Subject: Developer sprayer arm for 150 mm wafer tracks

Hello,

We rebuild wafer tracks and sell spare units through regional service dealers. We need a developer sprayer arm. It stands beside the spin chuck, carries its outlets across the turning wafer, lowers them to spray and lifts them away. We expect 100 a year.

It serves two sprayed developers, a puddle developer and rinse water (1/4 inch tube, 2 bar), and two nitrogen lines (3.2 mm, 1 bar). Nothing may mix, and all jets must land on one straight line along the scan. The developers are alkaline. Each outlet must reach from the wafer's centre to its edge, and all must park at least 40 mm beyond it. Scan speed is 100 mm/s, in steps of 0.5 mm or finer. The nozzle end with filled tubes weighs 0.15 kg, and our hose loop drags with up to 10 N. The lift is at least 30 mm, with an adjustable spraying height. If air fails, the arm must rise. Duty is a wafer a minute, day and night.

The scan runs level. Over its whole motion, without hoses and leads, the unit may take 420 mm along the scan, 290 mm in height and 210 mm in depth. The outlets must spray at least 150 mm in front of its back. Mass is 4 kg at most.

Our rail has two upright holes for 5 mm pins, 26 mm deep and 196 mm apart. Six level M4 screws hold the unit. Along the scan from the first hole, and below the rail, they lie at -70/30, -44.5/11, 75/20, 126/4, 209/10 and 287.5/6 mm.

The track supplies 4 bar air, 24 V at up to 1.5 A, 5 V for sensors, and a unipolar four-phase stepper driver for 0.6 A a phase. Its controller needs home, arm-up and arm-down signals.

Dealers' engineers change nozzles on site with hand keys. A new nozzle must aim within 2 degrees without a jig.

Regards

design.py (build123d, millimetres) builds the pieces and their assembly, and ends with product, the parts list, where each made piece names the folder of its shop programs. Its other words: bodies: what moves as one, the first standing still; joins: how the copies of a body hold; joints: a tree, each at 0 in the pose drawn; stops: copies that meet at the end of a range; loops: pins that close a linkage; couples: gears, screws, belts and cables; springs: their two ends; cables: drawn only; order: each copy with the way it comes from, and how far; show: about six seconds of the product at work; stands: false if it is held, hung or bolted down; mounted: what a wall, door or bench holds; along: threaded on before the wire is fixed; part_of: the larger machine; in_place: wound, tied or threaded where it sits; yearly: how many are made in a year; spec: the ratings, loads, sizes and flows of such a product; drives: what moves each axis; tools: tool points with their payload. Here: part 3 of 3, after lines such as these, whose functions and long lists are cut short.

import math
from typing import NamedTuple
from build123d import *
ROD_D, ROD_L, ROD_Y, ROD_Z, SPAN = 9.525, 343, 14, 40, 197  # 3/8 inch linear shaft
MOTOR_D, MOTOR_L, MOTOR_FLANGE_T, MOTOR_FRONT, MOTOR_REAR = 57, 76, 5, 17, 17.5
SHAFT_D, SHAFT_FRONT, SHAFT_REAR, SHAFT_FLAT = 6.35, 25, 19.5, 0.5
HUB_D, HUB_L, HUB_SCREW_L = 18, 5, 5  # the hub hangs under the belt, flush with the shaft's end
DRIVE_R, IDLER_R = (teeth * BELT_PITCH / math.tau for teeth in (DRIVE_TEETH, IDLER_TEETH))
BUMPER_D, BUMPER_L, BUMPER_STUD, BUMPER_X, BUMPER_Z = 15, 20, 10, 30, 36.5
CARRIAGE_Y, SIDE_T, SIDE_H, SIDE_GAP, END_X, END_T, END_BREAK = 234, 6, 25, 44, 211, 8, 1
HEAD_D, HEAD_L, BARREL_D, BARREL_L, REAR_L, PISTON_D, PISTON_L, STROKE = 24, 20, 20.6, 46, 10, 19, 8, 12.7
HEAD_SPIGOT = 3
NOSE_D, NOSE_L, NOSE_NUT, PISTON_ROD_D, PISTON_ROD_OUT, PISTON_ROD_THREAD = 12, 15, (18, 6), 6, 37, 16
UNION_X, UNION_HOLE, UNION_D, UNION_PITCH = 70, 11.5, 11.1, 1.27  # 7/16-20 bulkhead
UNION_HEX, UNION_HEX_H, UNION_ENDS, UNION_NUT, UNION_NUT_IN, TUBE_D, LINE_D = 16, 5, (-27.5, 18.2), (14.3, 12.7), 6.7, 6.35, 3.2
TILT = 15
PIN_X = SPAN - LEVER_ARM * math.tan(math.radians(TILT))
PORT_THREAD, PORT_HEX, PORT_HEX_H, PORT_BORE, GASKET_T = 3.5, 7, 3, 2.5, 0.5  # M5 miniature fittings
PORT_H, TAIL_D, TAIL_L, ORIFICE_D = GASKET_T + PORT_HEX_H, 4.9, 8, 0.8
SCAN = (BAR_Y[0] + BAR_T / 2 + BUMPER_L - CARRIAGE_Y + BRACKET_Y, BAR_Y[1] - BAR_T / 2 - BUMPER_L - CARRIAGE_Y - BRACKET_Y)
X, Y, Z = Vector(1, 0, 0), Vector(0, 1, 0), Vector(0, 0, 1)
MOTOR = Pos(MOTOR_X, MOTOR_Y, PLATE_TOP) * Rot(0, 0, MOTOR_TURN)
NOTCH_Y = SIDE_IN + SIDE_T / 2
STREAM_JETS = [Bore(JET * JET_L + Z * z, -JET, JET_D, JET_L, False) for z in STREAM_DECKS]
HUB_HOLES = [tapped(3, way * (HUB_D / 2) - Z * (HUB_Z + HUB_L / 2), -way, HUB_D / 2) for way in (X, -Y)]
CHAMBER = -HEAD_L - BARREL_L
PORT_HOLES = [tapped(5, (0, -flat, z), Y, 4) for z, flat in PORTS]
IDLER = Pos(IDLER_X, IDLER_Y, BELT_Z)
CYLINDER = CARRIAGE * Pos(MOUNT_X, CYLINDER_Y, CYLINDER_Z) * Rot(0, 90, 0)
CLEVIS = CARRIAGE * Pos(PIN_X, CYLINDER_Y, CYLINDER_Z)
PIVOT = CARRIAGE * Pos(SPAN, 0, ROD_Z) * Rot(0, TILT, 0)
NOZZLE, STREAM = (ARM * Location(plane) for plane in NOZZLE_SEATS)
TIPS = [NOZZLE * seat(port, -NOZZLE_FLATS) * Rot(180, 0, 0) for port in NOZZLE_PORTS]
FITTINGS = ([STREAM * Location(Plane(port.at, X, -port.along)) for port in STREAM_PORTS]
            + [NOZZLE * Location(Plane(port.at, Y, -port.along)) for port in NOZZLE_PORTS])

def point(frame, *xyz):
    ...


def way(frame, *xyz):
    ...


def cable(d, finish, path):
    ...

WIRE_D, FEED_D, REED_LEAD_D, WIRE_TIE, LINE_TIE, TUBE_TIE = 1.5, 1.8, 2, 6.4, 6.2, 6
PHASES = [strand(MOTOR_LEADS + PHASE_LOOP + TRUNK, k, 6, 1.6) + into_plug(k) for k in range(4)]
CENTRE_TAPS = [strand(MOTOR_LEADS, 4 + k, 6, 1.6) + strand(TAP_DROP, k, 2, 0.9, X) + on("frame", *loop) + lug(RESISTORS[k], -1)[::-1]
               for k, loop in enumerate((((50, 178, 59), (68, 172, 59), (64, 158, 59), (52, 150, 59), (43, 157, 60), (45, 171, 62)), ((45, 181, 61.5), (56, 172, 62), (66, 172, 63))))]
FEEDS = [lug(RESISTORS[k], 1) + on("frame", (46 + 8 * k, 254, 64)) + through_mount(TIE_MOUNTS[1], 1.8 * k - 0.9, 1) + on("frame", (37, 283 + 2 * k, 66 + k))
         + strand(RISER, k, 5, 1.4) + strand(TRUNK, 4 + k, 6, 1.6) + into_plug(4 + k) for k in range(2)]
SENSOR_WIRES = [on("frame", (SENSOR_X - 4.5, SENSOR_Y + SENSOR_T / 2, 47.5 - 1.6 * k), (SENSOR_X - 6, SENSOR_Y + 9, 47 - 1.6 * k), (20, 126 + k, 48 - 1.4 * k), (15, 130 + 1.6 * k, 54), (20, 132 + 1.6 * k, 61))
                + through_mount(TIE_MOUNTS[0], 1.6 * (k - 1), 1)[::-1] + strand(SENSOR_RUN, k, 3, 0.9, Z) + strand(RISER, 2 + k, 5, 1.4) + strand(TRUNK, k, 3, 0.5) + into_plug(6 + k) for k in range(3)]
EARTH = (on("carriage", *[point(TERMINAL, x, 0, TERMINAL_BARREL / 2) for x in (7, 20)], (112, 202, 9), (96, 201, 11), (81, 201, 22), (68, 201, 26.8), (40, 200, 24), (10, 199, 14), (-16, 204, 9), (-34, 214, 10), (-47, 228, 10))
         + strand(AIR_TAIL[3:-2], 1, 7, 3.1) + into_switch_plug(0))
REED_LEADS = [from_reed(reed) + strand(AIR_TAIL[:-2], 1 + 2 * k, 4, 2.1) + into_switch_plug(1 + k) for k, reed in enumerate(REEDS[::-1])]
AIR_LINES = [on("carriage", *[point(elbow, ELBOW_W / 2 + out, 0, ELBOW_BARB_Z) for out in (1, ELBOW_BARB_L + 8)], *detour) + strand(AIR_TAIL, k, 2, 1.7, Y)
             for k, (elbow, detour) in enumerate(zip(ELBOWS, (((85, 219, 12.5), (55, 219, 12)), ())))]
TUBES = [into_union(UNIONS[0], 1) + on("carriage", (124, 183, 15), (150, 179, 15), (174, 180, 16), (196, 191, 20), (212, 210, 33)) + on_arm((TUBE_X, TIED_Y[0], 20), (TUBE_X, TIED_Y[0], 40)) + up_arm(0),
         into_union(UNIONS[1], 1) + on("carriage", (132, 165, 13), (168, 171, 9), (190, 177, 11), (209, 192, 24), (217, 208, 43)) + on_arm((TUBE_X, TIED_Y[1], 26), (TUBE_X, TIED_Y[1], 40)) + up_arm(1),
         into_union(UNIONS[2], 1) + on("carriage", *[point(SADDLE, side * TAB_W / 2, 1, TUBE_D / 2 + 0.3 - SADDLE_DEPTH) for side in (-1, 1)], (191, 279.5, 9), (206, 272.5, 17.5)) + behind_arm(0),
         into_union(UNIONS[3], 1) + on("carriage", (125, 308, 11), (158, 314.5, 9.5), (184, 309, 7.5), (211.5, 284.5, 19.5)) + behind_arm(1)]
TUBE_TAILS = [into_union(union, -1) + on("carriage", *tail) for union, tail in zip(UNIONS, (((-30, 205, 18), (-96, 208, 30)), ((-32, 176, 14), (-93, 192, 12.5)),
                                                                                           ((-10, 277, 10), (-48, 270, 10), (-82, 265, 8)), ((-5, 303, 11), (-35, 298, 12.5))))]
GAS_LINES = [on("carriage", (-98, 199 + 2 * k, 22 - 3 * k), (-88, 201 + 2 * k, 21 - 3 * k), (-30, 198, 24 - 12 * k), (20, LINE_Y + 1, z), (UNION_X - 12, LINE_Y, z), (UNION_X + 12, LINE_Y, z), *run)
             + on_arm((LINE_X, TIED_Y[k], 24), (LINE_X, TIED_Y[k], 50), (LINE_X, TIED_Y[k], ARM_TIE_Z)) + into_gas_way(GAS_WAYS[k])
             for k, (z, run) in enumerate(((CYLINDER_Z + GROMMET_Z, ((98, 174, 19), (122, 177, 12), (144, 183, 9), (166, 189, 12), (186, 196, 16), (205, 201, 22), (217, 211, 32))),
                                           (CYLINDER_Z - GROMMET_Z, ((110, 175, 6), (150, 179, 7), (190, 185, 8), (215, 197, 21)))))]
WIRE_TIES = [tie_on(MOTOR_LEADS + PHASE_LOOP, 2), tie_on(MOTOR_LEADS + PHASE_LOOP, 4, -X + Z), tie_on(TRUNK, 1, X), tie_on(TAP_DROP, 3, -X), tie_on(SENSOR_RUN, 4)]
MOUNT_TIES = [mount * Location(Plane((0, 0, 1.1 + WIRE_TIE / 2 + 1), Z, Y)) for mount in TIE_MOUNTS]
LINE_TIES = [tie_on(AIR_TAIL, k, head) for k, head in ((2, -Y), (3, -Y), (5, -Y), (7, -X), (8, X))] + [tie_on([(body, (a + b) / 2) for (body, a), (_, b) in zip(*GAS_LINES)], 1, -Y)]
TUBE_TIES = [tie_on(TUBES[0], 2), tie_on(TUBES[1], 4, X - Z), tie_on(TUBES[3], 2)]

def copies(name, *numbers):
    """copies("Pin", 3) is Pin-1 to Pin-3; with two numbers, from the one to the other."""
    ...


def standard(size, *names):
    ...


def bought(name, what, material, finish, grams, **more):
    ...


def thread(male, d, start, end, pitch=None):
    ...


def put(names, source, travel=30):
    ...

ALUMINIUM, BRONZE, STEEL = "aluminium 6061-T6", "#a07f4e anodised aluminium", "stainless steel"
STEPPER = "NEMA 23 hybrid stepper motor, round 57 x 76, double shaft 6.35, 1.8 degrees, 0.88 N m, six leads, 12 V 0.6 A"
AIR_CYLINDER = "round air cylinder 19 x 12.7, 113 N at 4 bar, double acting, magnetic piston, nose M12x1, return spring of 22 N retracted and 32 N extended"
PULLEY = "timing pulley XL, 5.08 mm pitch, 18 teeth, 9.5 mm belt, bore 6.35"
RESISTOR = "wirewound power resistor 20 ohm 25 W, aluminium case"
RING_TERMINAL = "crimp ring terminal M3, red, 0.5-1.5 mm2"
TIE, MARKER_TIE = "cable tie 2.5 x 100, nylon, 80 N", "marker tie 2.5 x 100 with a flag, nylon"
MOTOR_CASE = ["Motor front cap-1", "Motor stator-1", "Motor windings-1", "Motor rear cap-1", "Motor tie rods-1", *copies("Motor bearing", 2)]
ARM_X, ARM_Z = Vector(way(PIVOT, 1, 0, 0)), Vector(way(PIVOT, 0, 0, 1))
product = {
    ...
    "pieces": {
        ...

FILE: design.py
        **standard("ISO4762 M4x25", "Stop screw"), **standard("ISO4762 M4x30", "Idler screw"), **standard("ISO7089 M4", "Washer"),
        **standard("ISO4032 M4", "Stop nut"), **standard("ISO4035 M6", "Jam nut"), "Nose nut": {"bought": "ISO4035 M12x1", "finish": "yellow zinc steel"},
        **standard("ISO2338 4x10", "Clevis pin", "Bar dowel", "Arm dowel"), **standard("ISO4026 M3x5", "Pulley screw with thread lock"), **standard("ISO7380 M4x6", "Nozzle screw with thread lock"),
        **standard("BEARING 624", "Idler bearing inner", "Idler bearing outer"),
        **bought("Guide rod", "linear shaft 3/8 in, class L, hardened and ground, cut to 343 and chamfered", "stainless steel 440C", "ground steel", 188),
        **bought("Motor front cap", STEPPER, "die-cast aluminium", "aluminium", 85), **bought("Motor rear cap", STEPPER, "die-cast aluminium", "aluminium", 75),
        **bought("Motor stator", STEPPER, "laminated steel", "black paint", 380), **bought("Motor windings", STEPPER, "copper", "copper", 140),
        **bought("Motor tie rods", STEPPER, "steel", "zinc steel", 7), **bought("Motor bearing", STEPPER, "bearing steel", "ground steel", 9),
        **bought("Motor rotor", STEPPER, "steel", "ground steel", 220),
        **bought("Drive pulley", PULLEY, "aluminium 6061", "aluminium", 25, threads=[thread(False, 3, hole.at, hole.at + hole.along * (HUB_D - SHAFT_D) / 2) for hole in HUB_HOLES]),
        **bought("Idler pulley", "timing idler pulley XL, 5.08 mm pitch, 12 teeth, 9.5 mm belt, bore 13", "aluminium 6061", "aluminium", 6),
        **bought("Timing belt", "timing belt XL, 5.08 mm pitch, 9.5 wide, endless, 574 long, 113 teeth", "polyurethane rubber", "black rubber", 11, flexible=True),
        **bought("Bumper", "rubber bumper 15 x 20 with stud M4 x 10", "rubber EPDM", "black rubber", 7, threads=[thread(True, 4, 0, -BUMPER_STUD)]),
        **bought("Ball bush", "linear ball bush 3/8 x 5/8 x 7/8 in, stainless, sealed, 230 N", "stainless steel 440C", "ground steel", 17),
        **bought("Circlip", "inverted bore circlip JV 16 x 1, lugs outward, clear bore 12.6, groove 16.8 x 1.1, stainless", "stainless spring steel 301", "dark grey steel", 0.5, flexible=True),
        **bought("Cylinder head", AIR_CYLINDER, "aluminium", "aluminium", 28,
                 threads=[thread(True, NOSE_D, 0, NOSE_L, 1), thread(False, 5, PORT_HOLES[0].at, Vector(PORT_HOLES[0].at) + Y * PORT_HOLES[0].depth)]),
        **bought("Cylinder barrel", AIR_CYLINDER, "stainless steel 304", "polished stainless steel", 30,
                 threads=[thread(False, 5, PORT_HOLES[1].at, Vector(PORT_HOLES[1].at) + Y * PORT_HOLES[1].depth)]),
        **bought("Cylinder rod", AIR_CYLINDER, "stainless steel 303", "chrome", 28, threads=[thread(True, 6, PISTON_ROD_OUT - PISTON_ROD_THREAD, PISTON_ROD_OUT)]),
        **bought("Cylinder spring", AIR_CYLINDER, "stainless spring steel 301", STEEL, 4),
        **bought("Air elbow", "elbow hose barb fitting M5, 3.2 mm tube, with gasket", "brass", "brass", 3, threads=[thread(True, 5, 0, -3.5)]),
        **bought("Union body", "bulkhead union for 1/4 in tube, 7/16-20", "stainless steel 316", STEEL, 32,
                 threads=[thread(True, UNION_D, UNION_ENDS[0], 0, UNION_PITCH), thread(True, UNION_D, UNION_HEX_H, UNION_ENDS[1], UNION_PITCH)]),
        **bought("Union lock nut", "bulkhead lock nut 7/16-20", "stainless steel 316", STEEL, 5, threads=[thread(False, UNION_D, 0, UNION_HEX_H, UNION_PITCH)]),
        **bought("Union nut", "compression nut 7/16-20 with ferrules, 1/4 in tube", "stainless steel 316", "dark grey steel", 9, threads=[thread(False, UNION_D, 0, UNION_NUT_IN + 1.5, UNION_PITCH)]),
        **bought("Hose fitting", "miniature hose barb fitting M5, 1/4 in tube, straight, with a captive PTFE gasket", "stainless steel 316", STEEL, 1.8, threads=[thread(True, 5, 0, -PORT_THREAD)]),
        **bought("Hose clamp", "stepless one-ear hose clamp 5.8-7.0, band 5 x 0.5", "stainless steel 304", STEEL, 0.6, flexible=True),
        **bought("Grommet", "rubber grommet for a 5 mm hole, 5 x 3.2, 2.5 mm panel", "rubber EPDM", "black rubber", 0.2, flexible=True),
        **bought("Tube bush", "flanged nylon cable bush 6.6 x 8 x 16", "pa66", "white plastic", 0.35),
        **bought("Spray tip", "spray tip M5, orifice 0.8, with a captive PTFE gasket", "stainless steel 316", STEEL, 1.3, threads=[thread(True, 5, 0, -PORT_THREAD)]),
        **bought("Resistor case", RESISTOR, "aluminium", "#d9a21b anodised aluminium", 9), **bought("Resistor core", RESISTOR, "ceramic in silicone", "black plastic", 5),
        **bought("Home sensor", "slotted optical home switch, 5 mm gap, 5 V, three leads", "pbt", "black plastic", 3),
        **bought("Plug", "nine-way plug, 6.35 mm pitch, 9 A, keyed", "pa66", "#b5301f plastic", 11),
        **bought("Earth terminal", RING_TERMINAL, "copper, tinned", "tin", 0.4), **bought("Terminal sleeve", RING_TERMINAL, "pvc", "#b5301f plastic", 0.1),
        **bought("Reed switch", "reed switch for a round cylinder, 24 V 50 mA, two-core lead, with its band clamp", "pbt", "black plastic", 2),
        **bought("Switch plug", "six-way plug, 2 mm pitch, 3 A, keyed", "pa66", "#d8c8a0 plastic", 0.5),
        **bought("Earth washer", "toothed lock washer M3, 3.2 x 6, teeth outside", "stainless spring steel 301", STEEL, 0.06),
        **bought("Tie mount", "self-adhesive cable tie mount 28 x 28", "pa66", "white plastic", 2.5),
        **bought("Wire tie", TIE, "pa66", "black plastic", 0.2, flexible=True), **bought("Line tie", TIE, "pa66", "black plastic", 0.2, flexible=True),
        **bought("Tube tie", MARKER_TIE, "pa66", "#d8c398 plastic", 0.2, flexible=True),
        **bought("Line marker", MARKER_TIE, "pa66", "#d8c398 plastic", 0.2, flexible=True),
        **bought("Harness label", MARKER_TIE, "pa66", "#a9b8c8 plastic", 0.2, flexible=True),
        **bought("Arm tie", "cable tie 2.5 x 140, nylon, 80 N", "pa66", "#d8c398 plastic", 0.3, flexible=True),
    },
    "bodies": {
        "frame": ["Main plate-1"],
        "rotor": ["Motor rotor-1", "Drive pulley-1", *copies("Pulley screw with thread lock", 2)],
        "idler": ["Idler pulley-1", *copies("Idler bearing outer", 2)],
        "carriage": ["Slide block-1", *copies("Ball bush", 2), "Bush spacer-1", *copies("Circlip", 2), "Near side plate-1", "Far side plate-1", *copies("Side plate screw", 8),
                     "Earth washer-1", "Earth terminal-1", "Terminal sleeve-1", "Switch plug-1", *copies("Ear bush", 2), "Cylinder mount-1", "Cylinder head-1", "Cylinder barrel-1", "Cylinder spring-1", "Nose nut-1",
                     *copies("Air elbow", 2), *copies("Reed switch", 2), "End plate-1", *copies("End plate screw", 4), "Stop screw-1", "Stop nut-1", "Drive bracket-1", *copies("Drive bracket screw with thread lock", 4),
                     "Belt clamp-1", "Belt clamp plate-1", *copies("Belt clamp screw with thread lock", 4), *copies("Union bracket", 2), *copies("Union bracket screw", 4), *copies("Union body", 4),
                     *copies("Union lock nut", 4), *copies("Union nut", 8), *copies("Grommet", 2), "Tube tab-1", *copies("Tube tab screw", 2), "Tube saddle-1", *copies("Saddle screw", 2),
                     *copies("Line tie", len(LINE_TIES)), *copies("Tube tie", len(TUBE_TIES)), "Line marker-1"],
        "piston": ["Cylinder rod-1", "Jam nut-1", "Clevis-1", "Clevis pin-1"],
        "arm": ["Pivot block-1", *copies("Pivot bush", 2), *copies("Circlip", 3, 4), "Lever-1", *copies("Lever screw with thread lock", 2), "Arm bracket-1", *copies("Arm bracket screw", 2),
                *copies("Arm dowel", 2), *copies("Tube bush", 2), "Arm-1", *copies("Arm screw", 2), "Tube guard-1", *copies("Guard screw", 2), "Arm tie-1", "Nozzle body-1", "Stream nozzle-1",
                *copies("Washer", 11, 12), *copies("Nozzle screw with thread lock", 2), *copies("Spray tip", 2), *copies("Hose fitting", 4), *copies("Hose clamp", 4)],
    },
    "joins": [
        *[[pin, "Main plate-1", "press"] for pin in copies("Side pin", 2)],
        *[[pin, f"Cross bar-{k // 2 + 1}", "press"] for k, pin in enumerate(copies("Bar dowel", 4))],
        *[[pin, "Pivot block-1", "press"] for pin in copies("Arm dowel", 2)],
        *[[switch, "Cylinder barrel-1", "clamp"] for switch in copies("Reed switch", 2)],
        *[[cap, f"Guide rod-{k % 2 + 1}", "clamp"] for k, cap in enumerate(copies("Rod cap", 4))],
        *[[mount, "Main plate-1", "glue"] for mount in copies("Tie mount", 2)],
        *[[tie, mount, "tie"] for tie, mount in zip(copies("Wire tie", 2), copies("Tie mount", 2))],
        *[[ring, "Idler pulley-1", "press"] for ring in copies("Idler bearing outer", 2)],
        *[[bush, "Far side plate-1", "press"] for bush in copies("Ear bush", 2)],
        *[[bush, "Pivot block-1", "press"] for bush in copies("Pivot bush", 2)],
        *[[bush, "Arm bracket-1", "press"] for bush in copies("Tube bush", 2)],
        # Circlips are squeezed with pliers and spring into their grooves
        *[[clip, block, "snap"] for clip, block in zip(copies("Circlip", 4), 2 * ["Slide block-1"] + 2 * ["Pivot block-1"])],
        *[[grommet, "Union bracket-1", "snap"] for grommet in copies("Grommet", 2)],
        ["Clevis pin-1", "Clevis-1", "press"], ["Cylinder barrel-1", "Cylinder head-1", "crimp"], ["Arm tie-1", "Arm-1", "tie"],
    ],
    "joints": [
        {"name": "scan", "type": "slide", "on": "frame", "moves": "carriage", "at": [0, CARRIAGE_Y, ROD_Z], "axis": [0, 1, 0], "range": SCAN},
        {"name": "tilt", "type": "hinge", "on": "carriage", "moves": "arm", "at": point(PIVOT, 0, NOTCH_Y, 0), "axis": [0, -1, 0], "range": [0, TILT]},
        {"name": "piston", "type": "slide", "on": "carriage", "moves": "piston", "at": point(CYLINDER, 0, 0, 0), "axis": [1, 0, 0], "range": [0, SPAN - PIN_X]},
        {"name": "motor", "type": "hinge", "on": "frame", "moves": "rotor", "at": point(MOTOR, 0, 0, MOTOR_L / 2), "axis": [0, 0, 1]},
        {"name": "idler", "type": "hinge", "on": "frame", "moves": "idler", "at": point(IDLER, 0, 0, 0), "axis": [0, 0, 1]},
    ],
    "stops": [
        *[{"joint": "scan", "at": end, "between": ["Drive bracket-1", bumper]} for end, bumper in zip(SCAN, copies("Bumper", 2))],
        {"joint": "tilt", "at": TILT, "between": ["Lever-1", "Stop screw-1"]},  # sets the spraying height; the cylinder has 5 mm of stroke in hand
        {"joint": "tilt", "at": 0, "between": ["Cylinder rod-1", "Cylinder barrel-1"]},
    ],
    "loops": [{"between": ["arm", "piston"], "type": "slot", "at": point(CLEVIS, 0, 0, 0), "axis": [0, 1, 0], "along": tuple(ARM_Z)}],
    "couples": [
        {"follows": "motor", "drive": "scan", "ratio": math.degrees(1 / DRIVE_R), "between": ["Drive pulley-1", "Belt clamp-1"], "belt": "Timing belt-1"},
        {"follows": "idler", "drive": "motor", "between": ["Idler pulley-1", "Drive pulley-1"], "belt": "Timing belt-1"},
    ],
    "springs": [{"copy": "Cylinder spring-1", "from": ["piston", point(CYLINDER, 0, 0, CHAMBER + PISTON_L)], "to": ["carriage", point(CYLINDER, 0, 0, -HEAD_L - HEAD_SPIGOT)]}],
    "drives": [
        {"joint": "scan", "by": ["Motor stator-1", "Motor rotor-1"], "rated": 30, "peak": 60, "speed": 100},
        {"joint": "tilt", "by": ["Cylinder barrel-1", "Cylinder rod-1"], "rated": 2, "peak": 2.3, "speed": 30},  # 113 N less the spring's 28, on the lever
    ],
    "tools": [{"on": "Spray tip-1", "at": point(TIPS[0], 0, 0, PORT_H), "payload_kg": 0.15}],

    # The track has the fuses, the driver, the valves and their throttles; its stop button cuts the 24 V and shuts the valves
    #   24 V, 1.2 A, through the plug: two yellow feeds, each through a 20 ohm resistor and a purple wire to a centre tap of the motor.
    #   The resistors sit on thermal paste and give 7.2 W each, so the driver stays on between scans and holds the carriage
    #   Four phase leads, 0.6 A each, through the plug: back to the unipolar driver.
    #   5 V, 30 mA, through the plug: yellow and brown wires to the home sensor; its purple output goes to the controller's home input.
    #   24 V, 10 mA, through the switch plug: a two-core lead to each reed switch; the controller parks only with the arm up and sprays only with it down
    #   Earth: from the ring terminal on the carriage, along the air lines, to the switch plug
    #   Air, 4 bar: two lines to the cylinder.
    #   Liquids, 2 bar, in polyethylene tube 1/4 x 0.170 in: a developer to each spray tip; rinse water and puddle developer to the two stream jets
    #   Nitrogen, 1 bar: two thin lines that end open beside the stream jets and blow the wafer dry
    "cables": [
        *[cable(WIRE_D, f"{colour} plastic", path) for colour, path in zip(("#d8505a", "#7cc79a", "#3a78b0", "#ece8dc"), PHASES)],
        *[cable(FEED_D, "#b094d6 plastic", path) for path in CENTRE_TAPS],
        *[cable(FEED_D, "#ecd23c plastic", path) for path in FEEDS],
        *[cable(WIRE_D, f"{colour} plastic", path) for colour, path in zip(("#ecd23c", "#8a4aa0", "#7a4a28"), SENSOR_WIRES)],
        cable(WIRE_D, "#b9785a plastic", EARTH),
        *[cable(REED_LEAD_D, "#b8b0a0 plastic", path) for path in REED_LEADS],
        *[cable(LINE_D, "#b8a466 plastic", path) for path in AIR_LINES],
        *[cable(TUBE_D, "#c4bcc6 plastic", path) for path in TUBES + TUBE_TAILS],
        *[cable(LINE_D, f"{colour} plastic", path) for colour, path in zip(("#e8503e", "#c4bcc6"), GAS_LINES)],
    ],
    "order": [
        put("Slide block-1", Z), put("Bush spacer-1", -Y, 60), put("Ball bush-1", -Y), put("Ball bush-2", Y), put("Circlip-1", -Y), put("Circlip-2", Y),
        {"group": "far side", "steps": [put("Far side plate-1", Z), put("Ear bush-1", -Y), put("Ear bush-2", Y)]},
        put("@far side", Y), put(copies("Side plate screw", 5, 6), Y),
        {"group": "cylinder", "steps": [
            put(["Cylinder head-1", "Cylinder barrel-1", "Cylinder rod-1", "Cylinder spring-1"], Z), put("Reed switch-2", -X, 40), put("Reed switch-1", -X, 40), put(copies("Air elbow", 2), -Y),
            put("Cylinder mount-1", X, 50), put("Nose nut-1", X, 40), put("Jam nut-1", X),
            {"group": "clevis", "steps": [put("Clevis-1", Z), put("Clevis pin-1", -Y)]}, put("@clevis", X)]},
        put("@cylinder", -Y, 50), put(copies("Side plate screw", 7, 8), Y),
        put("Near side plate-1", -Y), put("Earth washer-1", -Y), put(["Earth terminal-1", "Terminal sleeve-1"], -Y), put(copies("Side plate screw", 4), -Y),
        put("End plate-1", X), put(copies("End plate screw", 4), X),
        {"group": "stop", "steps": [put("Stop screw-1", X), put("Stop nut-1", -X)]}, put("@stop", X),
        put("Drive bracket-1", Z), put(copies("Drive bracket screw with thread lock", 4), Z),
        *[step for k, (name, side) in enumerate((("near unions", -1), ("far unions", 1))) for step in (
            {"group": name, "steps": [put(f"Union bracket-{k + 1}", Z), put(copies("Union body", 2 * k + 1, 2 * k + 2), X), put(copies("Union lock nut", 2 * k + 1, 2 * k + 2), -X),
                                      put([f"Union nut-{4 * k + n}" for n in (1, 3)], -X), put([f"Union nut-{4 * k + n}" for n in (2, 4)], X)]},
            put(f"@{name}", side * Y), put(copies("Union bracket screw", 2 * k + 1, 2 * k + 2), side * Y))],
        put(copies("Grommet", 2), X), put("Tube tab-1", Y), put(copies("Tube tab screw", 2), Y), put("Tube saddle-1", Y), put(copies("Saddle screw", 2), Z),
        {"group": "arm", "steps": [
            put("Pivot block-1", Z), put("Pivot bush-1", -Y), put("Pivot bush-2", Y), put("Circlip-3", -Y), put("Circlip-4", Y),
            put("Lever-1", -ARM_Z), put(copies("Lever screw with thread lock", 2), -ARM_Z), put(copies("Arm dowel", 2), ARM_Z), put("Arm bracket-1", ARM_Z), put(copies("Arm bracket screw", 2), ARM_Z),
            put(copies("Tube bush", 2), ARM_Z), put("Arm-1", -Y), put(copies("Arm screw", 2), -Y),
            {"group": "stream nozzle", "steps": [put("Stream nozzle-1", -Y), put(copies("Hose fitting", 2), way(FITTINGS[0], 0, 0, 1))]},
            put("@stream nozzle", -Y), put("Washer-12", Y), put("Nozzle screw with thread lock-2", Y),
            {"group": "nozzle", "steps": [put("Nozzle body-1", Y), put(copies("Hose fitting", 3, 4), way(FITTINGS[2], 0, 0, 1)), put(copies("Spray tip", 2), way(TIPS[0], 0, 0, 1))]},
            put("@nozzle", Y), put("Washer-11", -Y), put("Nozzle screw with thread lock-1", -Y),
            put("Tube guard-1", ARM_X), put(copies("Guard screw", 2), ARM_X)]},
        put("@arm", ARM_Z, 50),
        {"group": "plate", "steps": [
            put("Main plate-1", Z), put(copies("Side pin", 2), X),
            put([*MOTOR_CASE, "Motor rotor-1"], Z), put(copies("Washer", 5, 8), Z), put(copies("Motor screw", 4), Z),
            put("Drive pulley-1", -Z), put("Pulley screw with thread lock-1", X), put("Pulley screw with thread lock-2", -Y),
            {"group": "idler", "steps": [put("Idler pulley-1", Z), put(["Idler bearing inner-1", "Idler bearing outer-1"], Z), put(["Idler bearing inner-2", "Idler bearing outer-2"], Z),
                                         put("Idler screw-1", -Z, 40), put("Idler spacer-1", Z)]},
            put("@idler", -Z), put("Idler nut-1", Z),
            {"put": ["Timing belt-1"], "in_place": "wound"},  # endless: it slips over the flanges with the idler slid in, which is then drawn out and tightened
            {"put": ["Belt clamp-1"], "path": [[-3, 0, 0], [0, 0, -30]]}, put("Belt clamp plate-1", X), put(copies("Belt clamp screw with thread lock", 2), X),
            put("Home sensor-1", -Z), put(copies("Sensor screw", 2), -Z), put(copies("Washer", 9, 10), -Z), put(copies("Mounting screw", 2), -Z),
            *[step for k, side in enumerate((1, -1)) for step in (
                {"group": f"bar {k + 1}", "steps": [put(f"Cross bar-{k + 1}", Z), put(copies("Bar dowel", 2 * k + 1, 2 * k + 2), Z), put(f"Bumper-{k + 1}", side * Y)]}, put(f"@bar {k + 1}", -Z))],
            put(copies("Washer", 4), Z), put(copies("Plate screw", 4), Z),
            put(["Resistor case-1", "Resistor core-1"], Z), put(["Resistor case-2", "Resistor core-2"], Z), put(copies("Resistor screw", 4), Z), put(copies("Tie mount", 2), Z)]},
        put("@plate", Z), put(copies("Guide rod", 2), -Y, ROD_L),
        put(["Rod cap-1", "Rod cap-3"], -X), put([f"Rod cap screw-{k}" for k in (1, 2, 5, 6)], -X),
        put(["Rod cap-2", "Rod cap-4"], X), put([f"Rod cap screw-{k}" for k in (3, 4, 7, 8)], X),
        put(copies("Belt clamp screw with thread lock", 3, 4), -Z),
        *[put(copies("Hose clamp", k + 1, k + 2), way(FITTINGS[k], 0, 0, 1), 12) for k in (0, 2)],  # each with its tube
        put("Plug-1", Z), put("Switch plug-1", Z),
        {"put": [*copies("Wire tie", len(MOUNT_TIES + WIRE_TIES)), *copies("Line tie", len(LINE_TIES)), *copies("Tube tie", len(TUBE_TIES)), "Line marker-1", "Harness label-1", "Arm tie-1"], "in_place": "tied"},
    ],
    "show": [
        {"move": {"scan": SCAN[1] - 8}, "seconds": 0.7}, {"move": {"tilt": TILT}, "seconds": 0.6}, {"move": {"scan": SCAN[0] + 5}, "seconds": 2.2},
        {"move": {"scan": -20}, "seconds": 1.3}, {"move": {"tilt": 0}, "seconds": 0.6}, {"move": {"scan": 0}, "seconds": 0.6},
    ],
    "stands": False,
    "mounted": ["Main plate-1"],
    "part_of": "developer module of a wafer track",
    "spec": {
        "grams": 3300,
        "volts": 24, "watts": 29,
        "flows": [
            *[{"of": "water", "bar": 2, "in": point(fitting, 0, 0, PORT_H + TAIL_L - 1), "out": point(STREAM, *jet.at + jet.along * 0.4), "bore": 1.4} for fitting, jet in zip(FITTINGS, STREAM_JETS)],
            *[{"of": "water", "bar": 2, "in": point(fitting, 0, 0, PORT_H + TAIL_L - 1), "out": point(tip, 0, 0, PORT_H - 0.4), "bore": 0.7} for fitting, tip in zip(FITTINGS[2:], TIPS)],
        ],
    },
}
